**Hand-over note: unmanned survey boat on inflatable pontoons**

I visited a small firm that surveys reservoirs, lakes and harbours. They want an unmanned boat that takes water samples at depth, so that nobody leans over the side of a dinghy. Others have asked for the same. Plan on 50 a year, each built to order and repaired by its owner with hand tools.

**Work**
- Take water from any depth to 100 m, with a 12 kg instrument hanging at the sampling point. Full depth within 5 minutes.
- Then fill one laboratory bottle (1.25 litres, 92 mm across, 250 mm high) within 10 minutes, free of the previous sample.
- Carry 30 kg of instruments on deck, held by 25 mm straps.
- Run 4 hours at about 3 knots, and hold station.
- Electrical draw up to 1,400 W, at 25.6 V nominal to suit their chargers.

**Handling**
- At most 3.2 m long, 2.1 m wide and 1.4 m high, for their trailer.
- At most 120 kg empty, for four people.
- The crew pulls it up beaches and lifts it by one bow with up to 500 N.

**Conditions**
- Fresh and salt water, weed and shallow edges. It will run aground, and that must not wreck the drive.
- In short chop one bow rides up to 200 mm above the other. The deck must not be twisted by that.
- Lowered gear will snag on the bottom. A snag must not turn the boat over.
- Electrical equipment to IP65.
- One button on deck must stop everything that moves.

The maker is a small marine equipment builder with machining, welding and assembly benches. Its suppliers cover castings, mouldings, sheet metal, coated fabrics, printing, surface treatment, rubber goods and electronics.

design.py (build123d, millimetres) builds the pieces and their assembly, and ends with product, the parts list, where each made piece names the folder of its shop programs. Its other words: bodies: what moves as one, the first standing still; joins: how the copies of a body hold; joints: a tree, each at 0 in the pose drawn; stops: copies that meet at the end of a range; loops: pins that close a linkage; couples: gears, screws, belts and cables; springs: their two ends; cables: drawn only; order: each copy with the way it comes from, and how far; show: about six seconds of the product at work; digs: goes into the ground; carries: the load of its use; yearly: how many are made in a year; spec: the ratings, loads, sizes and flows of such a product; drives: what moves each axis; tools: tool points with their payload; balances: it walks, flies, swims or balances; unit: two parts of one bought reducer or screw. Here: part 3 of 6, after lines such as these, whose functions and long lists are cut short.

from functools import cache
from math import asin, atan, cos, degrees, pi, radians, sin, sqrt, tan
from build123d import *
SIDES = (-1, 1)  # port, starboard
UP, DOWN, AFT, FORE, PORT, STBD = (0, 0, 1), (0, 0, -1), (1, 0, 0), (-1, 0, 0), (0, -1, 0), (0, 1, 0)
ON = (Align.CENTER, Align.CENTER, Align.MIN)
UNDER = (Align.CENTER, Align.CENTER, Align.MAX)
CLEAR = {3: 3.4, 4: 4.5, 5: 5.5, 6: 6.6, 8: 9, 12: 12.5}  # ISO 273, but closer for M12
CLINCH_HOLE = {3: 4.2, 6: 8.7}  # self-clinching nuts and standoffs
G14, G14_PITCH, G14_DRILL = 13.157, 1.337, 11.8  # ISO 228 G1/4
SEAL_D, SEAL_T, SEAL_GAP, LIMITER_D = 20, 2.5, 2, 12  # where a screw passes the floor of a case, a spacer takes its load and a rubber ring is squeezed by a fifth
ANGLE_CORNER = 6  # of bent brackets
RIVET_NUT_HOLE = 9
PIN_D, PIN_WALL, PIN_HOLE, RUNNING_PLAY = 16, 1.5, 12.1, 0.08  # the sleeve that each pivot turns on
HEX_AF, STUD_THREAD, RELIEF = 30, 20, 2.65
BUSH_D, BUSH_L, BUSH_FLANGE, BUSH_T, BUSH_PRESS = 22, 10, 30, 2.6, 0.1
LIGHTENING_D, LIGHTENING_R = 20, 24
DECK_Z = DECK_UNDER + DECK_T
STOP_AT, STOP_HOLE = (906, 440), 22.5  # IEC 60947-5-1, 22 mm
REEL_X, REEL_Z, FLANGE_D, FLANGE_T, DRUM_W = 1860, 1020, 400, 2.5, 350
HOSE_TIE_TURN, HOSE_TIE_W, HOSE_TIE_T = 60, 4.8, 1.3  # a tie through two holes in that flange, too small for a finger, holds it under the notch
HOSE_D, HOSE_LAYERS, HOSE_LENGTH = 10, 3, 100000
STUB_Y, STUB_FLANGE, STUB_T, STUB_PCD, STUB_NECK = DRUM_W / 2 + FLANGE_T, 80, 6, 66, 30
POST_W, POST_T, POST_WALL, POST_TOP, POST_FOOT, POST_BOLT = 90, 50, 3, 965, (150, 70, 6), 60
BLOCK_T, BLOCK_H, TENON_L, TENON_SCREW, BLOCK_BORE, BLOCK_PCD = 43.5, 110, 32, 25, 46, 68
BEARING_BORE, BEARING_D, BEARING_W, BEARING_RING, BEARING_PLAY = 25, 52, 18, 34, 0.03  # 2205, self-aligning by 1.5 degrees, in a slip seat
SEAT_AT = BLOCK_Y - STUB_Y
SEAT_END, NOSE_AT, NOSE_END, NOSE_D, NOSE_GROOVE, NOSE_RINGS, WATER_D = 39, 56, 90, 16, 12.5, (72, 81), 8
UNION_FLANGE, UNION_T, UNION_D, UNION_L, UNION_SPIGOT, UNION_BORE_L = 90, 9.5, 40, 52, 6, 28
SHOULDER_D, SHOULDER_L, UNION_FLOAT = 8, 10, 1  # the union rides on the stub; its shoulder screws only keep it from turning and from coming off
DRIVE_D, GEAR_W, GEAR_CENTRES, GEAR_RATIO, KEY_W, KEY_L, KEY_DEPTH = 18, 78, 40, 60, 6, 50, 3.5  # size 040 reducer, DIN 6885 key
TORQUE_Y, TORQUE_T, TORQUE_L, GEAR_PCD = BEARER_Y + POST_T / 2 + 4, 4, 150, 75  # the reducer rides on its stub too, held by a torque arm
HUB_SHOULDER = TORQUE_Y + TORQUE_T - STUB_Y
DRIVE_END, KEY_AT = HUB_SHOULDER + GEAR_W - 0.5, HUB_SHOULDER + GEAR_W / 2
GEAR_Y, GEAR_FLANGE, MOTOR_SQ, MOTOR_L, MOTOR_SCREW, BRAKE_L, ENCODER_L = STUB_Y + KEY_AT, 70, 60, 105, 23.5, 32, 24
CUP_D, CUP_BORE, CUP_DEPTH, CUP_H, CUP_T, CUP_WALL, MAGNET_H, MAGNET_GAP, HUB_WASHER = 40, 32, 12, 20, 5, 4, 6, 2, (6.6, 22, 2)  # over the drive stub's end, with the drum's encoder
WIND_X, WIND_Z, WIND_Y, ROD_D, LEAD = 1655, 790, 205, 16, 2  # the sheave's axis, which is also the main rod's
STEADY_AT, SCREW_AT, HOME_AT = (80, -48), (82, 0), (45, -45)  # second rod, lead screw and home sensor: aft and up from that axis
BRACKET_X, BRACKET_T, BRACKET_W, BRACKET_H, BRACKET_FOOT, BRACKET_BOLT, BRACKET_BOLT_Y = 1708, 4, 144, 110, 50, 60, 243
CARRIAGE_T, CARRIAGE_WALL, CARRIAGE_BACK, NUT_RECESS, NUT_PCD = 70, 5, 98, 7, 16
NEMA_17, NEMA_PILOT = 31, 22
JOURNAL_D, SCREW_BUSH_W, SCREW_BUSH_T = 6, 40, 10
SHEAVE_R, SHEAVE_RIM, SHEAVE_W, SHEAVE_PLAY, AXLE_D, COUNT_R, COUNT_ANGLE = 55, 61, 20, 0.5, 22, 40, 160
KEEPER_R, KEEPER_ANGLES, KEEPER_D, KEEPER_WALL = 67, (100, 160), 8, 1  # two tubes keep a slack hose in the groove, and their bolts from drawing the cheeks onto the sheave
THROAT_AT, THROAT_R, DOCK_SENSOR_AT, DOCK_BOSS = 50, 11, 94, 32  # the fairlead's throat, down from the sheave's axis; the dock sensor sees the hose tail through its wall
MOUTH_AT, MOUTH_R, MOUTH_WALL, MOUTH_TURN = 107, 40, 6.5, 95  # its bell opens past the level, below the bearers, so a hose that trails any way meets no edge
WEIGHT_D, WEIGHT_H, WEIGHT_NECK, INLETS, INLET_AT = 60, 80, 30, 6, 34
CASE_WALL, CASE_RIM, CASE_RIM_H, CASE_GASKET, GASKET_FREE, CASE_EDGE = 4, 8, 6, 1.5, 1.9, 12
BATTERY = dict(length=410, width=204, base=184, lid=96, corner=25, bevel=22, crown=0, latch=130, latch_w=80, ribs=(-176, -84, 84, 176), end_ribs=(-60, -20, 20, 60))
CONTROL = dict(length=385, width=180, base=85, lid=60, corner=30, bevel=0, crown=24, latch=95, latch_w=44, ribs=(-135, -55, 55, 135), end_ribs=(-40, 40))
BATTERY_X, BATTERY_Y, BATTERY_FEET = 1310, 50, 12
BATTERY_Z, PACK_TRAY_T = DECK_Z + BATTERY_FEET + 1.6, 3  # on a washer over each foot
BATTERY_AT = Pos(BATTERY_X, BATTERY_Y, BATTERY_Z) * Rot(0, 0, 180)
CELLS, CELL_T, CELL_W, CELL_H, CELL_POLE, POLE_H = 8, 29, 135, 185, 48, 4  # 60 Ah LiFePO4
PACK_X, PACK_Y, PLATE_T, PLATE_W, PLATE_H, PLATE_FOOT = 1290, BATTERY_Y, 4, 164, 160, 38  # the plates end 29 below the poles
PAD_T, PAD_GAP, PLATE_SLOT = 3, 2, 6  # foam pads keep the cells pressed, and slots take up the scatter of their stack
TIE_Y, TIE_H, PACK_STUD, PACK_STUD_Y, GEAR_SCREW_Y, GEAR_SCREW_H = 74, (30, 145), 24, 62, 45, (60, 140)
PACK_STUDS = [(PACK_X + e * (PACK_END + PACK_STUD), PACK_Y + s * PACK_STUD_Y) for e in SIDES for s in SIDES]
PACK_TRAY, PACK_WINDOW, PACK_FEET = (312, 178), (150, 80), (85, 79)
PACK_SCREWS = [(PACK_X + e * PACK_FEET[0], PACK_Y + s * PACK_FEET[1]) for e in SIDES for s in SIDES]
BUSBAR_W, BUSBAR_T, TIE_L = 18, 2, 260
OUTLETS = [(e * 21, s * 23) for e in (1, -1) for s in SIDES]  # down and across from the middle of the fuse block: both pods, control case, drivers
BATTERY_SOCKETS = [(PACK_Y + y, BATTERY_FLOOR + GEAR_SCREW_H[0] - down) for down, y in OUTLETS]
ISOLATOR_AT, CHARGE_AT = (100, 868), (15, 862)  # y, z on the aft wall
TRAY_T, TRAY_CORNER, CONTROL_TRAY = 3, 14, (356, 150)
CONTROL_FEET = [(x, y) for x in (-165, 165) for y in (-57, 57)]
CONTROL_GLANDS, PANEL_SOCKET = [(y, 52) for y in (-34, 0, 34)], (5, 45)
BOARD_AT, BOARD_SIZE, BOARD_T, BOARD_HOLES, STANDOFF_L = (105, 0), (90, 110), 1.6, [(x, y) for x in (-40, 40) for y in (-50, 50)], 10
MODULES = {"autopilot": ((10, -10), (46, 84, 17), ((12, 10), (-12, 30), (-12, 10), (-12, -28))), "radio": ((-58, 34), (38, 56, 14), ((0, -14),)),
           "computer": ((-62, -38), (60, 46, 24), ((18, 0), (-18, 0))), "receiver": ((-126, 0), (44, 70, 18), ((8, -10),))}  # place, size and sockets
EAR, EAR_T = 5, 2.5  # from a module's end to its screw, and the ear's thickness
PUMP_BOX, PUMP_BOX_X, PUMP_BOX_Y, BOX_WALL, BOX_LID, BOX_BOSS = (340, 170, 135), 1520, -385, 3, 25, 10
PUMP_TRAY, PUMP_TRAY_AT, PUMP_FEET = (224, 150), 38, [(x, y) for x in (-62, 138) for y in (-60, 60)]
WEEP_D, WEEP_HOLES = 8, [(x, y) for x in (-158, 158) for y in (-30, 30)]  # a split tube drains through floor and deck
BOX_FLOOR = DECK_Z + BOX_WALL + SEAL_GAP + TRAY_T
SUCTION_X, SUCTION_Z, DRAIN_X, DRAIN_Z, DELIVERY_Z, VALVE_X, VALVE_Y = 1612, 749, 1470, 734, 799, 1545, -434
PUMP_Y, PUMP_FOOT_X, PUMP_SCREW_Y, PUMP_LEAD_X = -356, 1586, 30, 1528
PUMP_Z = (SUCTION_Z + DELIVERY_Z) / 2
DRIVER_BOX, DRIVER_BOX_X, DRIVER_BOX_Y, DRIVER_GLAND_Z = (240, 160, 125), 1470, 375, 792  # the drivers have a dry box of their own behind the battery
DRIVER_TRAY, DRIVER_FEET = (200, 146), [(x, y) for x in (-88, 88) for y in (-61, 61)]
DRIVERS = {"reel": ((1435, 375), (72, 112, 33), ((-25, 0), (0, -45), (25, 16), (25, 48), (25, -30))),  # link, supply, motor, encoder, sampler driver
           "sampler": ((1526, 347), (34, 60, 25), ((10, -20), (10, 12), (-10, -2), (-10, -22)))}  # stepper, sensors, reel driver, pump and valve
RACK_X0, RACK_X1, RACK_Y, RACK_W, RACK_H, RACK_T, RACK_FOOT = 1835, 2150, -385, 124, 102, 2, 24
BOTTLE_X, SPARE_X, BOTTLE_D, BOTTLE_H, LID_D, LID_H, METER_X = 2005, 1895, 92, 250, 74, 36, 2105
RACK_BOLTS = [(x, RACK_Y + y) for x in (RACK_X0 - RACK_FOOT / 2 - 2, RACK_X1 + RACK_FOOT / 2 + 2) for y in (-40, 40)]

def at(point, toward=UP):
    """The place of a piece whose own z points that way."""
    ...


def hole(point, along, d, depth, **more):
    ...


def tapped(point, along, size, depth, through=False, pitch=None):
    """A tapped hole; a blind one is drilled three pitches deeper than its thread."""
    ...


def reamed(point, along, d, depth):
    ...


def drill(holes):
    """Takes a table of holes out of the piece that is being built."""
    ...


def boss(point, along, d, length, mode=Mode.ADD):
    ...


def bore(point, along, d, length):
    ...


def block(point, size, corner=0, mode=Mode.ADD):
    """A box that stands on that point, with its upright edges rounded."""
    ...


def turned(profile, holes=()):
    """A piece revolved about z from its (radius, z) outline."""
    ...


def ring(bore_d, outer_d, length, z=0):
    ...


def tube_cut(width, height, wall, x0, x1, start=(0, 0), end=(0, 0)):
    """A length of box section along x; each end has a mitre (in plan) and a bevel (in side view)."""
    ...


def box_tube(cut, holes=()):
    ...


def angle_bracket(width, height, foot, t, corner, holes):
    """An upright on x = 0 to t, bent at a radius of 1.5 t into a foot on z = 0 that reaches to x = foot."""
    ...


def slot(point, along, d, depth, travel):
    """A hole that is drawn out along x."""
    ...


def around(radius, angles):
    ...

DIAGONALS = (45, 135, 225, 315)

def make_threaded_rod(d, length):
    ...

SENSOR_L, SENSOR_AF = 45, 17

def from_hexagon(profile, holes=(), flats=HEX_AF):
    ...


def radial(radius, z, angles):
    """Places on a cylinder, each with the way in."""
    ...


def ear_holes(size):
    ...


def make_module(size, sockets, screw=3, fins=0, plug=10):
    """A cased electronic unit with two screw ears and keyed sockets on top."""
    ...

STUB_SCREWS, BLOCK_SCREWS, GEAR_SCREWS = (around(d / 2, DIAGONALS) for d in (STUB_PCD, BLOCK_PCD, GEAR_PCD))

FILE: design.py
def make_hose_tie():
    """Round the hose and through the flange, which lies at +y; its head is inside the drum."""
    r = HOSE_D / 2
    with BuildPart() as tie:
        with BuildSketch():
            for grow, mode in ((HOSE_TIE_T, Mode.ADD), (0, Mode.SUBTRACT)):
                Circle(r + grow - 0.1, mode=mode)
                Rectangle(2 * (r + grow - 0.1), r + FLANGE_T + grow, align=(Align.CENTER, Align.MIN), mode=mode)
        extrude(amount=HOSE_TIE_W / 2, both=True)
        block((0, -r - 3, -4), (7, 5, 8), 1)
    return tie.part


def stub_profile(end):
    """Pilot, flange, neck and bearing seat (25 k5), then that end."""
    pilot, flange, neck, seat = STUB_NECK / 2 - 0.1, STUB_FLANGE / 2, STUB_NECK / 2, BEARING_BORE / 2 + 0.003
    return [(0, -FLANGE_T), (pilot - 0.5, -FLANGE_T), (pilot, 0.5 - FLANGE_T), (pilot, 0), (flange, 0), (flange, STUB_T - 0.5), (flange - 0.5, STUB_T), (neck, STUB_T),
            (neck, SEAT_AT), (seat, SEAT_AT), (seat, SEAT_END - 0.5), (seat - 0.5, SEAT_END), *end]


NOSE_R2 = NOSE_D / 2 - 0.04
NOSE_GROOVES = [p for z in NOSE_RINGS for p in ((NOSE_R2, z - RELIEF / 2), (NOSE_GROOVE / 2, z - RELIEF / 2), (NOSE_GROOVE / 2, z + RELIEF / 2), (NOSE_R2, z + RELIEF / 2))]
WATER_STUB = stub_profile([(10, SEAT_END), (10, NOSE_AT), (NOSE_R2, NOSE_AT), *NOSE_GROOVES, (NOSE_R2, NOSE_END - 1), (NOSE_R2 - 0.6, NOSE_END), (0, NOSE_END)])
DRIVE_STUB = stub_profile([(BEARING_BORE / 2 - 0.5, HUB_SHOULDER), (DRIVE_D / 2 - 0.01, HUB_SHOULDER), (DRIVE_D / 2 - 0.01, DRIVE_END - 1), (DRIVE_D / 2 - 1, DRIVE_END), (0, DRIVE_END)])
STUB_HOLES = [hole((x, y, 0), UP, CLEAR[6], STUB_T + 1) for x, y in STUB_SCREWS]
END_SCREW = [tapped((0, 0, DRIVE_END), DOWN, 6, 16)]
WATER_WAY = [hole((0, 0, NOSE_END), DOWN, WATER_D, 60), {**tapped((0, 0, -FLANGE_T), UP, G14, 12, pitch=G14_PITCH), "depth": 34}]


def make_water_stub():
    return turned(WATER_STUB, STUB_HOLES + WATER_WAY)


def make_drive_stub():
    shaft = turned(DRIVE_STUB, STUB_HOLES + END_SCREW)
    with BuildPart() as stub:
        add(shaft)
        with BuildSketch(Plane((0, DRIVE_D / 2 - KEY_DEPTH, KEY_AT), x_dir=UP, z_dir=(0, 1, 0))):
            SlotOverall(KEY_L, KEY_W)
        extrude(amount=KEY_W, mode=Mode.SUBTRACT)
    return stub.part


def make_key():
    with BuildPart() as key:
        with BuildSketch():
            SlotOverall(KEY_L, KEY_W)
        extrude(amount=KEY_W)
    return key.part


TENON_SCREW_Z, TENON_W, BLOCK_ROUND = POST_TOP - TENON_L / 2, POST_W - 2 * POST_WALL - 0.6, 6
BLOCK_HOLES = [*(tapped((x, y, BLOCK_T), DOWN, 6, 13) for x, y in BLOCK_SCREWS), *(tapped((e * TENON_SCREW, TENON_SCREW_Z - REEL_Z, BLOCK_T), DOWN, 6, 16) for e in SIDES)]
BLOCK_POCKETS = [hole((x, y, 0), UP, LIGHTENING_D, 32) for x, y in [*((e * 31, s * 41) for e in SIDES for s in SIDES), (0, -46), (0, -70)]]


def make_bearing_block():
    """z = 0 faces the drum; the tenon stands in the post."""
    with BuildPart() as body:
        with BuildSketch() as side:
            Rectangle(POST_W, BLOCK_H)
            fillet(side.vertices().group_by(Axis.Y)[-1], BLOCK_ROUND)
            with Locations((0, -BLOCK_H / 2)):
                Rectangle(TENON_W, TENON_L, align=(Align.CENTER, Align.MAX))
            chamfer(side.vertices().group_by(Axis.Y)[0], 1)
        extrude(amount=BLOCK_T)
        bore((0, 0, 0), UP, BLOCK_BORE, BLOCK_T)
        bore((0, 0, 0), UP, BEARING_D + BEARING_PLAY, BEARING_W)
        Cone(BEARING_D / 2 + 0.5, BEARING_D / 2, 0.5, align=ON, mode=Mode.SUBTRACT)
        drill(BLOCK_HOLES + BLOCK_POCKETS)
    return body.part


POST = tube_cut(POST_W, POST_T, POST_WALL, DECK_Z + POST_FOOT[2], POST_TOP)
POST_HOLES = [hole((TENON_SCREW_Z, e * TENON_SCREW, POST_T / 2), DOWN, CLEAR[6], 5) for e in SIDES] + [hole((REEL_Z - TORQUE_L, 0, POST_T / 2), DOWN, RIVET_NUT_HOLE, 5)]  # for the torque arm


def make_post():
    return box_tube(POST, POST_HOLES)


def make_post_foot():
    with BuildPart() as foot:
        with BuildSketch():
            RectangleRounded(*POST_FOOT[:2], 10)
            with Locations(*[(e * POST_BOLT, 0) for e in SIDES]):
                Circle(CLEAR[8] / 2, mode=Mode.SUBTRACT)
            Circle(10, mode=Mode.SUBTRACT)
        extrude(amount=POST_FOOT[2])
    return foot.part


UNION_SPIGOT_R = 14
UNION = [(NOSE_D / 2 + 0.6, -UNION_SPIGOT), (UNION_SPIGOT_R - 0.5, -UNION_SPIGOT), (UNION_SPIGOT_R, 0.5 - UNION_SPIGOT), (UNION_SPIGOT_R, 0), (UNION_FLANGE / 2, 0), (UNION_FLANGE / 2, UNION_T - 1),
         (UNION_FLANGE / 2 - 1, UNION_T), (UNION_D / 2, UNION_T), (UNION_D / 2, UNION_L - 2), (UNION_D / 2 - 2, UNION_L), (G14_DRILL / 2, UNION_L), (G14_DRILL / 2, UNION_BORE_L), (NOSE_D / 2, UNION_BORE_L), (NOSE_D / 2, 2 - UNION_SPIGOT)]
UNION_HOLES = [hole((x, y, 0), UP, SHOULDER_D + 2 * UNION_FLOAT, UNION_T + 1) for x, y in BLOCK_SCREWS]
UNION_PORT = [tapped((0, 0, UNION_L), DOWN, G14, 12, pitch=G14_PITCH)]


def make_union():
    """The fixed half of the rotary union; it follows the water stub's nose, which turns in it."""
    return turned(UNION, UNION_HOLES + UNION_PORT)


def make_torque_arm():
    head = GEAR_PCD / 2 + 8
    with BuildPart() as arm:
        with BuildSketch() as side:
            Circle(head)
            Polygon((30, 0), (-30, 0), (-14, -TORQUE_L - 16), (14, -TORQUE_L - 16), align=None)
            fillet(side.vertices().group_by(Axis.Y)[0], 10)
            Circle(head / 2, mode=Mode.SUBTRACT)
            with Locations(*GEAR_SCREWS):
                Circle(CLEAR[6] / 2, mode=Mode.SUBTRACT)
            with Locations((0, -TORQUE_L)):
                SlotCenterToCenter(4, SHOULDER_D + 0.4, rotation=90, mode=Mode.SUBTRACT)
        extrude(amount=TORQUE_T)
    return arm.part


# The reducer and its motor, in the reel's directions about the middle of the output shaft
WHEEL_R, WORM_R = 31, GEAR_CENTRES - 31.3
MOTOR_SCREWS = [(-GEAR_CENTRES + e * MOTOR_SCREW, s * MOTOR_SCREW) for e in SIDES for s in SIDES]
MOTOR_SHAFT, SET_SCREW_Z = 8, -55


def make_reducer_housing():
    with BuildPart() as housing:
        with BuildSketch(Plane.XZ):
            with Locations((-11, 0)):
                RectangleRounded(122, 100, 12)
        extrude(amount=GEAR_W / 2, both=True)
        with Locations(*[(-58, y, 0) for y in (-26, -13, 0, 13, 26)]):
            Box(20, 6, 101, align=(Align.MAX, Align.CENTER, Align.CENTER), mode=Mode.SUBTRACT)
        boss((-GEAR_CENTRES, 0, -50), DOWN, 44, GEAR_FLANGE - 50)
        block((-GEAR_CENTRES, 0, -GEAR_FLANGE), (MOTOR_SQ, MOTOR_SQ, 10), 5)
        bore((0, -GEAR_W / 2, 0), STBD, 30.1, GEAR_W)
        bore((0, -18, 0), STBD, 2 * WHEEL_R + 6, 36)
        bore((-GEAR_CENTRES, 0, -26), UP, 2 * WORM_R + 6, 52)
        bore((-GEAR_CENTRES, 0, -GEAR_FLANGE), UP, 15.1, GEAR_FLANGE + 42)
        bore((-GEAR_CENTRES, 0, SET_SCREW_Z), AFT, 6, 24)
        for x, z in GEAR_SCREWS:
            for s in SIDES:
                bore((x, s * GEAR_W / 2, z), (0, -s, 0), 6, 15)
        for x, y in MOTOR_SCREWS:
            bore((x, y, -GEAR_FLANGE), UP, 5, 10)
    return housing.part


WHEEL_W, LINING_D, LINING_T, DISC_H = 20, 50, 2, 2.5  # the torque limiter: a disc spring clamps the wheel between two linings


def make_reducer_hub():
    """The hollow shaft with its flange and its setting nut."""
    with BuildPart() as hub:
        boss((0, -GEAR_W / 2, 0), STBD, 30, GEAR_W)
        boss((0, -WHEEL_W / 2 - LINING_T, 0), PORT, LINING_D, 5)
        boss((0, WHEEL_W / 2 + LINING_T + DISC_H, 0), STBD, 40, 3)
        bore((0, -GEAR_W / 2, 0), STBD, DRIVE_D, GEAR_W)
        Box(KEY_W + 0.03, GEAR_W, DRIVE_D / 2 + 2.8, align=ON, mode=Mode.SUBTRACT)
    return hub.part


def make_worm_wheel():
    return ring(30.1, 2 * WHEEL_R, WHEEL_W, -WHEEL_W / 2)


def make_limiter_disc():
    return turned([(15.1, 0.7), (LINING_D / 2, 0), (LINING_D / 2, DISC_H - 0.7), (15.1, DISC_H)])


def make_worm():
    with BuildPart() as worm:
        boss((0, 0, 1 - GEAR_FLANGE), UP, 15, GEAR_FLANGE + 40)
        boss((0, 0, -20), UP, 2 * WORM_R, 40)
        bore((0, 0, -GEAR_FLANGE), UP, MOTOR_SHAFT, 26)
        bore((0, 0, SET_SCREW_Z), AFT, 4, 8)
    return worm.part


def make_hub_screw():
    """M6 x 16, with the drum encoder's magnet in its hexagon head."""
    return from_hexagon([(0, -16), (2.4, -16), (3, -15.4), (3, 0), (6, 0), (6, MAGNET_H - 1), (5, MAGNET_H), (0, MAGNET_H)], flats=10)


def make_encoder_cup():
    """It guards the stub's end and holds the encoder on its axis, behind the limiter, where a slip is counted too."""
    flange = GEAR_PCD / 2 + 10
    with BuildPart() as cup:
        add(turned([(CUP_BORE / 2, 0), (flange, 0), (flange, CUP_T), (CUP_D / 2, CUP_T), (CUP_D / 2, CUP_H - 2), (CUP_D / 2 - 2, CUP_H), (0, CUP_H), (0, CUP_DEPTH), (CUP_BORE / 2, CUP_DEPTH)]))
        sensor_hole((0, 0, CUP_H), DOWN, CUP_H - CUP_DEPTH, CUP_WALL)
        for x, y in GEAR_SCREWS:
            bore((x, y, 0), UP, CLEAR[6], CUP_T)
        bore((0, 0, (CUP_T + CUP_DEPTH) / 2), (0, -1, 0), 4, CUP_D)  # drain
    return cup.part


def make_reel_stator():
    """Its flange is on z = 0, its body below."""
    with BuildPart() as stator:
        block((0, 0, -6), (MOTOR_SQ, MOTOR_SQ, 6), 5)
        boss((0, 0, 0), DOWN, 56, MOTOR_L)
        bore((0, 0, -16), DOWN, 29, MOTOR_L - 32)
        bore((0, 0, 0), DOWN, MOTOR_SHAFT + 0.1, MOTOR_L)
        for x, y in MOTOR_SCREWS:
            bore((x + GEAR_CENTRES, y, 0), DOWN, CLEAR[5], 6)
    return stator.part


def make_reel_rotor():
    tail = MOTOR_L + BRAKE_L
    with BuildPart() as rotor:
        boss((0, 0, 24), DOWN, MOTOR_SHAFT, tail + 38)
        boss((0, 0, -16.2), DOWN, 28, MOTOR_L - 32.4)
        boss((0, 0, -MOTOR_L - 4), DOWN, 42, 4)  # brake disc
        boss((0, 0, -tail - 8), DOWN, 30, 1.5)  # code disc
        with Locations((3, 0, 0)):
            Box(2, 8, 24, align=(Align.MIN, Align.CENTER, Align.MIN), mode=Mode.SUBTRACT)
    return rotor.part


def make_reel_brake():
    r = MOTOR_SHAFT / 2 + 0.5
    return turned([(23, 0), (28, 0), (28, -BRAKE_L), (r, -BRAKE_L), (r, -8.3), (23, -8.3)])


def make_reel_encoder():
    return turned([(19, 0), (24, 0), (24, 2 - ENCODER_L), (22, -ENCODER_L), (0, -ENCODER_L), (0, 6 - ENCODER_L), (19, 6 - ENCODER_L)])


NEMA_SCREWS = [(e * NEMA_17 / 2, s * NEMA_17 / 2) for e in SIDES for s in SIDES]
RODS = [(0, 0), STEADY_AT]

def on_bracket(side, aft, up):
    """On a bracket's inner face, so far from the sheave's axis."""
    return 0, -side * (WIND_X + aft - BRACKET_X), WIND_Z + up - DECK_Z


def bracket_cut(side):
    return [*(hole(on_bracket(side, *rod), AFT, CLEAR[8], BRACKET_T + 1) for rod in RODS), *(hole((BRACKET_BOLT_Y - WIND_Y, e * BRACKET_BOLT, 0), UP, CLEAR[6], BRACKET_T + 1) for e in SIDES)]


def bracket_holes(side):
    """The stepper sits on the starboard bracket, the screw's bush and the home sensor on the port one."""
    return [reamed(on_bracket(side, *SCREW_AT), AFT, NEMA_PILOT, BRACKET_T), *([tapped(on_bracket(side, *HOME_AT), AFT, 12, BRACKET_T, through=True, pitch=1)] if side < 0 else []),
            *(hole(on_bracket(side, SCREW_AT[0] + x, SCREW_AT[1] + z), AFT, CLEAR[3], BRACKET_T + 1, countersink=6.72) for x, z in NEMA_SCREWS)]


def make_wind_bracket(side):
    return angle_bracket(BRACKET_W, BRACKET_H, BRACKET_FOOT, BRACKET_T, ANGLE_CORNER, bracket_cut(side) + bracket_holes(side))


ROD_HOLES = [tapped((0, 0, e * WIND_Y), (0, 0, -e), 8, 18) for e in SIDES]


def make_guide_rod():
    return turned([(0, -WIND_Y), (ROD_D / 2, -WIND_Y), (ROD_D / 2, WIND_Y), (0, WIND_Y)], ROD_HOLES)


TARGET_D, TARGET_L = 8, 10  # flush steel pins that the inductive sensors see


def make_target():  # ISO 2338
    return turned([(0, 0), (TARGET_D / 2 - 0.5, 0), (TARGET_D / 2, 0.5), (TARGET_D / 2, TARGET_L), (0, TARGET_L)])


def sensor_hole(seat, along, depth, wall):
    """The sensor's two nuts clamp a wall; the inner one lies in a hexagon pocket."""
    bore(seat, along, 12.4, depth)
    with BuildSketch(Plane(seat, z_dir=along).offset(wall)) as pocket:
        RegularPolygon(SENSOR_AF / 2 + 0.2, 6, major_radius=False)
    extrude(pocket.sketch, depth - wall, mode=Mode.SUBTRACT)


NUT_SCREWS = [(SCREW_AT[0] + x, SCREW_AT[1] + y) for x, y in around(NUT_PCD / 2, (90, 270))]
NUT_SEAT, NUT_RECESS_D = CARRIAGE_T / 2 - NUT_RECESS, 24
CHEEK_IN, CHEEK_OUT = SHEAVE_W / 2 + SHEAVE_PLAY, SHEAVE_W / 2 + SHEAVE_PLAY + CARRIAGE_WALL
KEEPERS, COUNTER_AT, COUNTER_SEAT = around(KEEPER_R, KEEPER_ANGLES), around(COUNT_R, [COUNT_ANGLE])[0], CHEEK_OUT + CARRIAGE_WALL
HOME_TARGET, DOCK_SEAT, COUNTER_WALL, DOCK_WALL = (*HOME_AT, CARRIAGE_T / 2), (DOCK_BOSS - SHEAVE_R, -DOCK_SENSOR_AT, 0), 5.5, 4  # the dock sensor is unshielded, so its head stands clear of its nuts
CARRIAGE_HOLES = [reamed((0, 0, CARRIAGE_T / 2), DOWN, AXLE_D, CARRIAGE_T)]


def fairlead():
    """Down along z from the sheave's axis: a throat, and a bell with a round lip that a trailing hose bends over and the weight seats in."""
    with BuildPart() as trumpet:
        with BuildSketch(Plane.XZ):
            with BuildLine():
                face, back = (CenterArc((THROAT_R + MOUTH_R, MOUTH_AT), r, 180, -MOUTH_TURN, mode=Mode.PRIVATE) for r in (MOUTH_R, MOUTH_R - MOUTH_WALL))
                add([face, back])
                TangentArc(face @ 1, back @ 1, tangent=face % 1)
                Polyline(face @ 0, (THROAT_R, THROAT_AT), (THROAT_R + MOUTH_WALL, THROAT_AT), back @ 0)
            make_face()
        revolve(axis=Axis.Z)
    return trumpet.part


def make_carriage():
    """z runs along the rods, to port, and y up. The sheave turns between two cheeks, which the fairlead's block and the nut's block join."""
    trumpet = at((-SHEAVE_R, 0, 0), (0, -1, 0)) * fairlead()
    with BuildPart() as carriage:
        with BuildSketch() as side:
            Polygon((-72, -MOUTH_AT), (-26, -MOUTH_AT), (-26, -80), (0, -62), (CARRIAGE_BACK, -62), (CARRIAGE_BACK, 14), (5, 74), (-25, 74), (-72, 32), align=None)
            fillet(side.vertices(), 12)
        extrude(amount=CHEEK_OUT, both=True)
        with Locations((SHEAVE_RIM + 1.5, -THROAT_AT, 0)):
            Box(4 * SHEAVE_RIM, 4 * SHEAVE_RIM, 2 * CHEEK_IN, align=(Align.MAX, Align.MIN, Align.CENTER), mode=Mode.SUBTRACT)
            Box(SHEAVE_RIM + 40, SHEAVE_RIM + 4 - THROAT_AT, 2 * CHEEK_IN, align=(Align.MAX, Align.MAX, Align.CENTER), mode=Mode.SUBTRACT)
        add(trumpet)
        boss(DOCK_SEAT, FORE, 25, DOCK_BOSS / 2)
        bore((-SHEAVE_R, -MOUTH_AT, 0), (0, 1, 0), 2 * THROAT_R, MOUTH_AT - THROAT_AT)
        for (x, y), d in ((STEADY_AT, 26), (SCREW_AT, 30)):
            boss((x, y, -CARRIAGE_T / 2), UP, d, CARRIAGE_T)
        for e in SIDES:
            boss((0, 0, e * CHEEK_OUT), (0, 0, e), AXLE_D + 10, CARRIAGE_T / 2 - CHEEK_OUT)
        boss((*HOME_AT, CHEEK_OUT), UP, 14, CARRIAGE_T / 2 - CHEEK_OUT)
        boss((*COUNTER_AT, CHEEK_OUT), UP, 26, CARRIAGE_WALL)
        with BuildSketch():
            with Locations(STEADY_AT):
                SlotCenterToCenter(1.5, ROD_D + 0.4, rotation=degrees(atan(STEADY_AT[1] / STEADY_AT[0])))
            with Locations(SCREW_AT):
                Circle(5.3)
            with Locations(*KEEPERS):
                Circle(CLEAR[5] / 2)
        extrude(amount=CARRIAGE_T, both=True, mode=Mode.SUBTRACT)
        bore((*SCREW_AT, NUT_SEAT), UP, NUT_RECESS_D, NUT_RECESS)
        for x, y in NUT_SCREWS:
            bore((x, y, NUT_SEAT), DOWN, 2.3, 12)
        bore(HOME_TARGET, DOWN, TARGET_D + 0.3, TARGET_L)
        sensor_hole((*COUNTER_AT, COUNTER_SEAT), DOWN, COUNTER_SEAT - CHEEK_IN, COUNTER_WALL)
        sensor_hole(DOCK_SEAT, FORE, DOCK_BOSS, DOCK_WALL)
        drill(CARRIAGE_HOLES)
    return carriage.part


def make_keeper_spacer():
    return ring(KEEPER_D - 2 * KEEPER_WALL, KEEPER_D, 2 * CHEEK_IN)


AXLE_R, AXLE_SEAT, AXLE_BORE, AXLE_END = AXLE_D / 2 - 0.06, (AXLE_D + BUSH_PRESS) / 2, ROD_D + 0.25, CARRIAGE_T / 2 - 0.5
SHEAVE_SLEEVE = [(AXLE_BORE / 2 + 0.5, -AXLE_END), (AXLE_R - 0.5, -AXLE_END), (AXLE_R, 0.5 - AXLE_END), (AXLE_R, CHEEK_OUT - 1), (AXLE_SEAT, CHEEK_OUT), (AXLE_SEAT, AXLE_END),
                 (AXLE_BORE / 2, AXLE_END), (AXLE_BORE / 2, 0.5 - AXLE_END)]


def make_sheave_sleeve():
    """The sheave's axle, pressed into the port cheek; it slides on the main rod."""
    return turned(SHEAVE_SLEEVE)


GROOVE_ROOT, GROOVE_W = SHEAVE_R - HOSE_D / 2, HOSE_D + 1
SHEAVE_TARGETS = [(x, y, SHEAVE_W / 2) for x, y in around(COUNT_R, DIAGONALS)]
SHEAVE_HOLES = [{**reamed((0, 0, SHEAVE_W / 2), DOWN, AXLE_D, SHEAVE_W), "countersink": AXLE_D + 1}]


def make_sheave():
    """It travels with the turn that is leaving the drum, so the hose runs straight onto it."""
    with BuildPart() as sheave:
        Cylinder(SHEAVE_RIM, SHEAVE_W)
        chamfer(sheave.edges().filter_by(GeomType.CIRCLE), 1)
        with BuildSketch(Plane.XZ):
            with Locations((GROOVE_ROOT + GROOVE_W, 0)):
                SlotOverall(2 * GROOVE_W, GROOVE_W)
        revolve(axis=Axis.Z, mode=Mode.SUBTRACT)
        with PolarLocations(31, 4):
            Cylinder(12, SHEAVE_W, mode=Mode.SUBTRACT)
        for point in SHEAVE_TARGETS:
            bore(point, DOWN, TARGET_D + 0.3, TARGET_L)
        drill(SHEAVE_HOLES)
    return sheave.part


def make_lead_nut():  # Tr8 x 2 flange nut
    with BuildPart() as nut:
        add(turned([(4.05, -12), (5.05, -12), (5.05, 0), (11, 0), (11, 3.5), (4.05, 3.5)]))
        for x, y in NUT_SCREWS:
            bore((x - SCREW_AT[0], y - SCREW_AT[1], 0), UP, CLEAR[3], 4)
    return nut.part


STEPPER_L = 48


def make_stepper():
    """NEMA 17, its face on z = 0."""
    with BuildPart() as stepper:
        with BuildSketch() as face:
            Rectangle(42, 42)
            chamfer(face.vertices(), 4)
        extrude(amount=-STEPPER_L)
        boss((0, 0, 0), UP, NEMA_PILOT - 0.05, 2)
        bore((0, 0, -10), DOWN, 23, STEPPER_L - 20)
        bore((0, 0, 2), DOWN, 8.1, STEPPER_L - 2)
        for x, y in NEMA_SCREWS:
            bore((x, y, 0), DOWN, 3, 6)
    return stepper.part


def make_lead_screw():
    """The stepper's rotor with its Tr8 x 2 screw."""
    end, journal, r = 2 * (WIND_Y + BRACKET_T) + 8, 2 * WIND_Y + BRACKET_T - 1, (JOURNAL_D - RUNNING_PLAY) / 2
    return turned([(0, 6 - STEPPER_L), (4, 6 - STEPPER_L), (4, 10.2 - STEPPER_L), (11, 10.2 - STEPPER_L), (11, -10.2), (4, -10.2), (4, journal), (r, journal), (r, end), (0, end)])


SCREW_BUSH_HOLES = [{**reamed((0, 0, -SCREW_BUSH_T / 2), UP, JOURNAL_D, SCREW_BUSH_T), "countersink": JOURNAL_D + 1}, *(tapped((x, y, -SCREW_BUSH_T / 2), UP, 3, SCREW_BUSH_T, through=True) for x, y in NEMA_SCREWS)]


def make_screw_bush():
    """It carries the screw's far end."""
    with BuildPart() as bush:
        Box(SCREW_BUSH_W, SCREW_BUSH_W, SCREW_BUSH_T)
        drill(SCREW_BUSH_HOLES)
    return bush.part


# ================================================================ intake
WEIGHT_SHOULDER = WEIGHT_H - (WEIGHT_D - WEIGHT_NECK) / 2
WEIGHT = [(0, 0), (WEIGHT_D / 2 - 10, 0), (WEIGHT_D / 2, 10), (WEIGHT_D / 2, WEIGHT_SHOULDER), (WEIGHT_NECK / 2, WEIGHT_H), (0, WEIGHT_H)]
WEIGHT_PORT, WEIGHT_WAY, WEIGHT_EYE = tapped((0, 0, WEIGHT_H), DOWN, G14, 12, pitch=G14_PITCH), hole((0, 0, WEIGHT_H), DOWN, WATER_D, WEIGHT_H - INLET_AT + 4), tapped((0, 0, 0), UP, 8, 15)
WEIGHT_INLETS = [hole(*place, 4, WEIGHT_D / 2 - 3) for place in radial(WEIGHT_D / 2, INLET_AT, range(0, 360, 360 // INLETS))]


def make_intake_weight():
    """It draws through six small holes, and carries a sonde or a grab on its eye."""
    return turned(WEIGHT, [WEIGHT_PORT, WEIGHT_WAY, WEIGHT_EYE, *WEIGHT_INLETS])


EYE_AT, EYE_THREAD = 18, 13


def make_eye_bolt():  # DIN 580 M8
    with BuildPart() as bolt:
        add(make_threaded_rod(8, EYE_THREAD))
        boss((0, 0, 0), UP, 20, 6)
        with Locations(at((0, 0, EYE_AT + 0.5), STBD)):
            Torus(14, 4)
    return bolt.part


# ================================================================ hard cases: z = 0 is the floor's outside, the latches are at +y
HINGE_X, KNUCKLE_L, KNUCKLE_D, HINGE_PIN = 80, 24, 11, 3


def hinge_at(case):
    return -case["width"] / 2 - CASE_RIM - 2, case["base"] + CASE_GASKET / 2


def case_tub(case, depth, bevel, edge, less):
    """The outside of a base or lid, smaller all round by less."""
    with BuildPart() as tub:
        block((0, 0, less), (case["length"] - 2 * less, case["width"] - 2 * less, depth - less), case["corner"] - less)
        edges = tub.edges().group_by(Axis.Z)[0]
        chamfer(edges, bevel - 0.6 * less) if bevel else fillet(edges, edge - less)
    return tub.part


def case_shell(case, depth, ends, bevel=0, edge=CASE_EDGE):
    """An open tub with a rim, and ribs on its sides and on those ends."""
    length, width, corner, rib_at = case["length"], case["width"], case["corner"], bevel or edge + 2
    outer, inner = case_tub(case, depth, bevel, edge, 0), case_tub(case, depth, bevel, edge, CASE_WALL)
    with BuildPart() as shell:
        add(outer)
        add(inner, mode=Mode.SUBTRACT)
        with BuildSketch(Plane.XY.offset(depth)):
            RectangleRounded(length + 2 * CASE_RIM, width + 2 * CASE_RIM, corner + CASE_RIM)
            RectangleRounded(length - 2, width - 2, corner - 1, mode=Mode.SUBTRACT)
        extrude(amount=-CASE_RIM_H)
        with Locations(*[(x, s * (width / 2 + 2), rib_at) for x in case["ribs"] for s in SIDES]):
            Box(5, 8, depth - rib_at - 1, align=ON)
        for e in ends:
            with Locations(*[(e * (length / 2 + 2), y, rib_at) for y in case["end_ribs"]]):
                Box(8, 5, depth - rib_at - 1, align=ON)
    return shell.part


def case_base(case, ends=()):
    shell, (y, z) = case_shell(case, case["base"], ends), hinge_at(case)
    with BuildPart() as base:
        add(shell)
        for s in SIDES:
            boss((s * HINGE_X, y, z), (s, 0, 0), KNUCKLE_D, KNUCKLE_L)
            bore((s * (HINGE_X + KNUCKLE_L), y, z), (s, 0, 0), KNUCKLE_D + 1, KNUCKLE_L + 1)
            bore((s * HINGE_X, y, z), (-s, 0, 0), KNUCKLE_D + 1, KNUCKLE_L + 1)
            bore((s * HINGE_X, y, z), (s, 0, 0), HINGE_PIN - 0.08, KNUCKLE_L)
    return base.part


def make_hinge_pin():
    return turned([(0, 0), (HINGE_PIN / 2 - 0.4, 0), (HINGE_PIN / 2, 0.4), (HINGE_PIN / 2, 3 * KNUCKLE_L), (0, 3 * KNUCKLE_L)])


def make_case_gasket(case):
    """As thick as it is free; the lid squeezes it by a fifth."""
    with BuildPart() as gasket:
        with BuildSketch(Plane.XY.offset(CASE_GASKET / 2)):
            RectangleRounded(case["length"] + 1, case["width"] + 1, case["corner"] + 0.5)
            RectangleRounded(case["length"] - 2 * CASE_WALL, case["width"] - 2 * CASE_WALL, case["corner"] - CASE_WALL, mode=Mode.SUBTRACT)
        extrude(amount=GASKET_FREE / 2, both=True)
    return gasket.part


LATCH_PIVOT = (-2, CASE_RIM_H + CASE_GASKET / 2 + 2.5)


def make_control_latch():
    """An over-centre clip across both rims; y = 0 is their outer edge, z = 0 the seam."""
    jaw = CASE_RIM_H + CASE_GASKET / 2
    with BuildPart() as latch:
        with BuildSketch(Plane.YZ):
            Polygon((-6, -jaw), (0, -jaw), (0, jaw), (-6, jaw), (-6, jaw + 4), (2, jaw + 6), (11, jaw + 2), (11, -jaw - 36), (6, -jaw - 38), (3, -jaw - 4), (-6, -jaw - 4), align=None)
        extrude(amount=CONTROL["latch_w"] / 2, both=True)
    return latch.part


def make_battery_latch():
    """An over-centre clip that turns on the lid's rim and hooks under the base's; y = 0 is their outer edge, z = 0 the seam."""
    jaw, (y, z) = CASE_RIM_H + CASE_GASKET / 2, LATCH_PIVOT
    with BuildPart() as latch:
        with BuildSketch(Plane.YZ):
            Polygon((-6, -jaw), (-4, -jaw), (-3, -jaw - 0.6), (0.5, -jaw - 0.6), (0.5, jaw + 0.5), (y, jaw + 0.5), (y, z + 2), (3, jaw + 6), (11, jaw + 2), (11, -jaw - 36), (6, -jaw - 38), (3, -jaw - 4), (-6, -jaw - 4), align=None)
            with Locations(LATCH_PIVOT):
                Circle(z - jaw)
        extrude(amount=BATTERY["latch_w"] / 2, both=True)
    return latch.part


def on_battery_wall(y, z):
    """A point of the aft wall, in the case's own frame."""
    return (BATTERY_AT.inverse() * Pos(BATTERY_X + BATTERY["length"] / 2, y, z)).position


HANDLE_L, HANDLE_H, HANDLE_D, HANDLE_ROUND = 150, 62, 24, 7
LID_PAD, LID_PAD_X, BASE_BAND = (86, 150, 9), 137, (14, 12, 3)  # a raised shoulder at each end of the lid; the band round the base: its place, height and rise


def make_battery_case():
    """A top-loader, turned so that its latches are to port."""
    base, (band_z, band_h, rise) = case_base(BATTERY, ends=[1]), BASE_BAND
    with BuildPart() as case:
        add(base)
        with BuildSketch(Plane.XY.offset(band_z)):
            for grow, mode in ((rise, Mode.ADD), (-1, Mode.SUBTRACT)):
                RectangleRounded(BATTERY["length"] + 2 * grow, BATTERY["width"] + 2 * grow, BATTERY["corner"] + grow, mode=mode)
        extrude(amount=band_h)
        for x, y in PACK_SCREWS:
            bore((BATTERY_X - x, BATTERY_Y - y, 0), UP, LIMITER_D + 0.2, CASE_WALL)
        for y, z in [*BATTERY_SOCKETS, CHARGE_AT]:
            bore(on_battery_wall(y, z), AFT, 20.4, CASE_WALL)
        bore(on_battery_wall(*ISOLATOR_AT), AFT, STOP_HOLE, CASE_WALL)
    return case.part


def case_lid(case):
    """Drawn floor down like its base, so its hinge is at +y."""
    shell, y, z = case_shell(case, case["lid"], SIDES, case["bevel"], case["crown"]), -hinge_at(case)[0], case["lid"] + CASE_GASKET / 2
    with BuildPart() as lid:
        add(shell)
        with Locations(*[(x, 0, 1) for x in case["ribs"]]):
            Box(14, case["width"] - 2 * (case["bevel"] + case["crown"] + 2), 4, align=UNDER)
        for s in SIDES:
            bore((s * (HINGE_X - 0.5), y, z), (s, 0, 0), KNUCKLE_D + 1, KNUCKLE_L + 1)
            boss((s * (HINGE_X + KNUCKLE_L + 0.5), y, z), (s, 0, 0), KNUCKLE_D, KNUCKLE_L)
            boss((s * (HINGE_X - 0.5), y, z), (-s, 0, 0), KNUCKLE_D, KNUCKLE_L)
            bore((s * (HINGE_X - KNUCKLE_L - 1), y, z), (s, 0, 0), HINGE_PIN + 0.2, 3 * KNUCKLE_L + 2)
    return lid.part


def make_battery_lid():
    plain = case_lid(BATTERY)
    with BuildPart() as handle:
        with BuildSketch(Plane.XZ):
            with Locations((0, 15 - HANDLE_H / 2)):
                RectangleRounded(HANDLE_L, HANDLE_H + 30, 30)
                RectangleRounded(HANDLE_L - 2 * HANDLE_D + 10, HANDLE_H + 30 - 2 * HANDLE_D, 12, mode=Mode.SUBTRACT)
        extrude(amount=HANDLE_D / 2, both=True)
        fillet(handle.edges().filter_by(Axis.Y, reverse=True), HANDLE_ROUND)
        split(bisect_by=Plane.XY.offset(1), keep=Keep.BOTTOM)
    with BuildPart() as pads:
        for e in SIDES:
            block((e * LID_PAD_X, 0, 1 - LID_PAD[2]), LID_PAD, 14)
        fillet(pads.edges().group_by(Axis.Z)[0], 4)
    with BuildPart() as lid:
        add([plain, handle.part, pads.part])
    return lid.part


def make_control_case():
    base, end = case_base(CONTROL), CONTROL["length"] / 2
    with BuildPart() as case:
        add(base)
        for x, y in CONTROL_FEET:
            bore((x, y, 0), UP, LIMITER_D + 0.2, CASE_WALL)
        for y, z in CONTROL_GLANDS:
            bore((end, y, z), FORE, 16.4, CASE_WALL)
        bore((-end, *PANEL_SOCKET), AFT, 20.4, CASE_WALL)
    return case.part


def make_control_lid():
    return case_lid(CONTROL)


SOCKET_PLATE_T, SOCKET_GASKET_T, SOCKET_GASKET_GAP = 2, 1.5, 1.2


def socket_plate(hole_d, thickness):
    with BuildPart() as plate:
        with BuildSketch():
            RectangleRounded(112, 58, 8)
            Circle(hole_d / 2, mode=Mode.SUBTRACT)
        extrude(amount=thickness)
    return plate.part


def make_socket_plate():
    """Takes the pull of the service lead off the case's wall."""
    return socket_plate(20.4, SOCKET_PLATE_T)


def make_socket_gasket():  # between that plate and the wall
    return socket_plate(20, SOCKET_GASKET_T)


def make_panel_socket():
    return turned([(0, -16), (10, -16), (10, 0), (16, 0), (16, 4), (13, 4), (13, 18), (11, 20), (0, 20)])


PLUG_AXIS, PLUG_L = 29, 36


def make_battery_plug():
    """An elbow with its locking ring, over a socket on z = 0."""
    with BuildPart() as plug:
        add(turned([(13, 6), (16, 6), (16, 19), (11, 24), (11, PLUG_AXIS + 8), (8, PLUG_AXIS + 11), (0, PLUG_AXIS + 11), (0, 20), (11, 20), (13, 18)]))
        boss((0, 0, PLUG_AXIS), AFT, 17, PLUG_L)
    return plug.part


def make_control_tray():
    with BuildPart() as tray:
        block((0, 0, 0), (*CONTROL_TRAY, TRAY_T), TRAY_CORNER)
        drill(CONTROL_TRAY_HOLES)
    return tray.part


def module_screws(modules):
    return [(x + u, y + v) for (x, y), size, sockets in modules.values() for u, v in ear_holes(size)]


STANDOFFS = [(BOARD_AT[0] + x, BOARD_AT[1] + y) for x, y in BOARD_HOLES]


def tray_holes(feet, screws):
    return [*(hole((x, y, TRAY_T), DOWN, CLINCH_HOLE[6], TRAY_T + 1) for x, y in feet), *(tapped((x, y, TRAY_T), DOWN, 3, TRAY_T, through=True) for x, y in screws)]


CONTROL_TRAY_HOLES = tray_holes(CONTROL_FEET, module_screws(MODULES)) + [hole((x, y, TRAY_T), DOWN, CLINCH_HOLE[3], TRAY_T + 1) for x, y in STANDOFFS]


def make_control_board():
    with BuildPart() as board:
        with BuildSketch():
            RectangleRounded(*BOARD_SIZE, 3)
            with Locations(*BOARD_HOLES):
                Circle(1.6, mode=Mode.SUBTRACT)
        extrude(amount=BOARD_T)
    return board.part


def make_cell():
    with BuildPart() as cell:
        block((0, 0, 0), (CELL_T, CELL_W, CELL_H), 3)
        for s in SIDES:
            boss((0, s * CELL_POLE, CELL_H), UP, 16, POLE_H)
            bore((0, s * CELL_POLE, CELL_H + POLE_H), DOWN, 6, 11)
    return cell.part


def make_busbar():
    with BuildPart() as bar:
        with BuildSketch():
            RectangleRounded(CELL_T + BUSBAR_W, BUSBAR_W, 4)
            with Locations(*[(e * CELL_T / 2, 0) for e in SIDES]):
                Circle(CLEAR[6] / 2, mode=Mode.SUBTRACT)
        extrude(amount=BUSBAR_T)
    return bar.part


LUG_L, LUG_H = 36, 6


def make_cable_lug():
    with BuildPart() as lug:
        block((4, 0, 0), (24, 14, BUSBAR_T), 4)
        boss((12, 0, LUG_H), AFT, 11, LUG_L - 12)
        bore((14, 0, LUG_H), AFT, 8.2, LUG_L)
        bore((0, 0, 0), UP, 6.4, BUSBAR_T)
    return lug.part


END_PLATE_CUT = [*(hole((0, s * TIE_Y, z), AFT, CLEAR[5], PLATE_T + 1) for s in SIDES for z in TIE_H), *(slot((PACK_STUD, s * PACK_STUD_Y, 0), UP, CLEAR[6], PLATE_T + 1, PLATE_SLOT) for s in SIDES)]
END_PLATE_HOLES = [tapped((PLATE_T, s * GEAR_SCREW_Y, z), FORE, 3, PLATE_T, through=True) for s in SIDES for z in GEAR_SCREW_H]  # one plate serves both ends
PACK_TRAY_HOLES = [hole((x - PACK_X, y - PACK_Y, PACK_TRAY_T), DOWN, d, PACK_TRAY_T + 1) for d, places in ((CLINCH_HOLE[6], PACK_SCREWS), (6, PACK_STUDS)) for x, y in places]


def make_pack_tray():
    """The cells stand on it."""
    with BuildPart() as tray:
        block((0, 0, 0), (*PACK_TRAY, PACK_TRAY_T), 8)
        block((0, 0, 0), (*PACK_WINDOW, PACK_TRAY_T), 15, Mode.SUBTRACT)
        drill(PACK_TRAY_HOLES)
    return tray.part


def make_cell_pad():
    with BuildPart() as pad:
        block((0, 0, 0), (CELL_W, PLATE_H - 20, PAD_T), 4)
    return pad.part


FOOT_THREAD, FOOT_DEPTH = 18, 9


def make_battery_foot():
    """A hexagon standoff on the deck, which is z = 0."""
    return from_hexagon([(3, 0), (8, 0), (8, BATTERY_FEET), (3, BATTERY_FEET), (3, BATTERY_FEET + FOOT_THREAD), (0, BATTERY_FEET + FOOT_THREAD), (0, FOOT_DEPTH), (3, FOOT_DEPTH)], flats=13)


def make_end_plate():
    return angle_bracket(PLATE_W, PLATE_H, PLATE_FOOT, PLATE_T, ANGLE_CORNER, END_PLATE_CUT + END_PLATE_HOLES)


SWITCHGEAR_L = 2 * (GEAR_SCREW_Y - EAR)
BMS = (90, SWITCHGEAR_L, 16), ((-16, 25), (14, -25))
CONTACTOR = (50, SWITCHGEAR_L, 36), ((0, 20), (0, -20))
FUSE_BLOCK = (76, SWITCHGEAR_L, 22), (*OUTLETS, (0, 0))
FUSE_TERMINALS, TERMINAL_L = [(x, s * SWITCHGEAR_L / 2, 12) for x, s in ((-20, 1), (-30, -1), (-18, -1))], 3  # in its ends: direct feed, charging plus and minus


def make_fuse_block():
    body = make_module(*FUSE_BLOCK, 3, 0, 14)
    with BuildPart() as fuses:
        add(body)
        for x, y, z in FUSE_TERMINALS:
            boss((x, y, z), (0, y, 0), 10, TERMINAL_L)
    return fuses.part


def make_main_fuse():
    """A terminal fuse with its cable lug."""
    lug = make_cable_lug()
    with BuildPart() as fuse:
        add(lug)
        block((21, 0, BUSBAR_T), (20, 20, 18), 3)
        bore((14, 0, LUG_H), AFT, 8.2, LUG_L)
    return fuse.part


def make_isolator():
    with BuildPart() as isolator:
        add(turned([(0, -32), (11, -32), (11, 0), (24, 0), (24, 8), (18, 14), (0, 14)]))
        block((0, 0, 14), (44, 10, 14), 4)
    return isolator.part


# ---------------------------------------------------------------- pump box, driver box and bottle rack
PUMP_BOX_AT, DRIVER_BOX_AT = Pos(PUMP_BOX_X, PUMP_BOX_Y, DECK_Z), Pos(DRIVER_BOX_X, DRIVER_BOX_Y, DECK_Z)
BOX_NEAR, BOX_FAR, BOX_AFT = PUMP_BOX_Y - PUMP_BOX[1] / 2, PUMP_BOX_Y + PUMP_BOX[1] / 2, PUMP_BOX_X + PUMP_BOX[0] / 2
PUMP_GLANDS = [((SUCTION_X, BOX_NEAR, SUCTION_Z), PORT), ((BOX_AFT, VALVE_Y, DRAIN_Z), AFT), ((PUMP_LEAD_X, BOX_FAR, PUMP_Z), STBD), ((DRAIN_X, BOX_NEAR, DRAIN_Z), PORT)]


def driver_gland(name, k, out):
    """In the wall that way from a driver's socket."""
    (x, y), _, sockets = DRIVERS[name]
    return (DRIVER_BOX_X + out[0] * DRIVER_BOX[0] / 2 if out[0] else x + sockets[k][0], DRIVER_BOX_Y + out[1] * DRIVER_BOX[1] / 2 if out[1] else y + sockets[k][1], DRIVER_GLAND_Z), out


DRIVER_GLANDS = [driver_gland(*lead) for lead in (("reel", 0, FORE), ("reel", 1, PORT), ("reel", 2, AFT), ("reel", 3, AFT), ("sampler", 0, AFT), ("sampler", 1, AFT), ("sampler", 3, PORT))]


def lid_screws(size):
    return [(e * (size[0] / 2 - BOX_BOSS), s * (size[1] / 2 - BOX_BOSS)) for e in SIDES for s in SIDES]


def box_shell(size, depth):
    with BuildPart() as shell:
        block((0, 0, 0), (*size[:2], depth), 9)
        fillet(shell.edges().group_by(Axis.Z)[0], BOX_WALL + 1)
        offset(amount=-BOX_WALL, openings=shell.faces().sort_by(Axis.Z)[-1])
        for x, y in lid_screws(size):
            boss((x, y, 2), UP, 16, depth - 2)
    return shell.part


def box_base(size, place, feet, glands, weeps=()):
    shell = box_shell(size, size[2] - BOX_LID)
    with BuildPart() as box:
        add(shell)
        for x, y in lid_screws(size):
            bore((x, y, size[2] - BOX_LID), DOWN, 4, 14)
        for d, places in ((LIMITER_D + 0.2, feet), (WEEP_D, weeps)):
            for x, y in places:
                bore((x, y, 0), UP, d, BOX_WALL)
        for point, out in glands:
            bore(Vector(point) - place.position, -Vector(out), 16.4, BOX_WALL)
    return box.part


def make_pump_box():
    return box_base(PUMP_BOX, PUMP_BOX_AT, PUMP_FEET, PUMP_GLANDS, WEEP_HOLES)


def make_driver_box():
    return box_base(DRIVER_BOX, DRIVER_BOX_AT, DRIVER_FEET, DRIVER_GLANDS)


def make_box_lid(size):
    shell = box_shell(size, BOX_LID)
    with BuildPart() as lid:
        add(shell)
        for x, y in lid_screws(size):
            bore((x, y, 0), UP, CLEAR[4], BOX_LID)
            bore((x, y, 0), UP, 8.5, 5)
    return lid.part


PUMP_FIXINGS = [(PUMP_FOOT_X, PUMP_Y + s * PUMP_SCREW_Y) for s in SIDES]
VALVE_FIXINGS = [(VALVE_X + e * 10, VALVE_Y - 19) for e in SIDES]
PUMP_TRAY_HOLES = tray_holes(PUMP_FEET, [(x - PUMP_BOX_X, y - PUMP_BOX_Y) for x, y in PUMP_FIXINGS + VALVE_FIXINGS])
DRIVER_TRAY_HOLES = tray_holes(DRIVER_FEET, [(x - DRIVER_BOX_X, y - DRIVER_BOX_Y) for x, y in module_screws(DRIVERS)])


def make_pump_tray():
    with BuildPart() as tray:
        block((PUMP_TRAY_AT, 0, 0), (*PUMP_TRAY, TRAY_T), 4)
        block((-30, 0, 0), (60, 90, TRAY_T), 10, Mode.SUBTRACT)
        drill(PUMP_TRAY_HOLES)
    return tray.part


def make_driver_tray():
    with BuildPart() as tray:
        block((0, 0, 0), (*DRIVER_TRAY, TRAY_T), 4)
        drill(DRIVER_TRAY_HOLES)
    return tray.part


PUMP_HEAD_D, PUMP_HEAD_L, PUMP_MOTOR_L, PUMP_PORT = 76, 34, 100, 48


def make_pump_case():
    """Peristaltic head and gearmotor on a foot, about the middle of the head; x is its axis."""
    foot, back, drop = PUMP_FOOT_X - SUCTION_X, -PUMP_HEAD_L / 2, BOX_FLOOR - PUMP_Z
    with BuildPart() as pump:
        boss((back, 0, 0), AFT, PUMP_HEAD_D, PUMP_HEAD_L)
        boss((back, 0, 0), FORE, 42, PUMP_MOTOR_L)
        block((back + 1.5, 0, drop), (3, PUMP_HEAD_D, -drop))
        block((foot + 2, 0, drop), (16, PUMP_HEAD_D, EAR_T), 1)
        for z in (SUCTION_Z, DELIVERY_Z):
            boss((0, 0, z - PUMP_Z), PORT, 12, PUMP_PORT)
        bore((-11, 0, 0), AFT, 56, 22)
        bore((0, 0, 0), FORE, 8.1, 105)
        bore((back - 35, 0, 0), FORE, 26, 50)
        for z in (SUCTION_Z, DELIVERY_Z):
            bore((0, 0, z - PUMP_Z), PORT, 6, PUMP_PORT)
        for s in SIDES:
            bore((foot, s * PUMP_SCREW_Y, drop), UP, CLEAR[3], EAR_T)
    return pump.part


def make_pump_rotor():
    with BuildPart() as rotor:
        boss((10.8, 0, 0), FORE, 8, 114)
        boss((-10.8, 0, 0), AFT, 48, 3)
        for y, z in around(17, (90, 210, 330)):
            boss((-8, y, z), AFT, 15, 18)
        boss((-PUMP_HEAD_L / 2 - 35.2, 0, 0), FORE, 25, 49.6)
    return rotor.part


def make_sample_valve():
    """Three-way solenoid valve: in at the top, drain forward, bottle aft."""
    height = DRAIN_Z - BOX_FLOOR
    with BuildPart() as valve:
        block((0, 0, 0), (36, 26, 2 * height), 2)
        block((0, -16, 0), (32, 16, EAR_T), 3)
        boss((0, 13, height), STBD, 26, 36)
        bore((-18, 0, height), AFT, 6, 36)
        bore((0, 0, height), UP, 6, height)
        for x, y in VALVE_FIXINGS:
            bore((x - VALVE_X, y - VALVE_Y, 0), UP, CLEAR[3], EAR_T)
    return valve.part


METER_SCREWS = [(METER_X + e * 24, RACK_Y - 30) for e in SIDES]
RACK_CUT = [(BOTTLE_X, RACK_Y, BOTTLE_D + 2), (SPARE_X, RACK_Y, BOTTLE_D + 2), (METER_X, RACK_Y - 30, 32), *((x, y, CLEAR[4]) for x, y in METER_SCREWS)]

def make_bottle_rack():
    """A hat of sheet on the deck."""
    t, a, b = RACK_T, RACK_X0, RACK_X1
    with BuildPart() as rack:
        with BuildSketch(Plane.XZ.offset(-RACK_Y)) as side:
            Polygon((a - RACK_FOOT, 0), (a + t, 0), (a + t, RACK_H - t), (b - t, RACK_H - t), (b - t, 0), (b + RACK_FOOT, 0), (b + RACK_FOOT, t), (b, t), (b, RACK_H), (a, RACK_H), (a, t), (a - RACK_FOOT, t), align=None)
            for radius, corners in ((1.5 * t, [(a, t), (b, t), (a + t, RACK_H - t), (b - t, RACK_H - t)]), (2.5 * t, [(a + t, 0), (b - t, 0), (a, RACK_H), (b, RACK_H)])):
                fillet([side.vertices().sort_by_distance(corner)[0] for corner in corners], radius)
        extrude(amount=RACK_W / 2, both=True)
        for x, y, d in RACK_CUT:
            bore((x, y, RACK_H), DOWN, d, t)
        for x, y in RACK_BOLTS:
            bore((x, y, 0), UP, CLEAR[6], t)
    return rack.part


NECK_D = 63
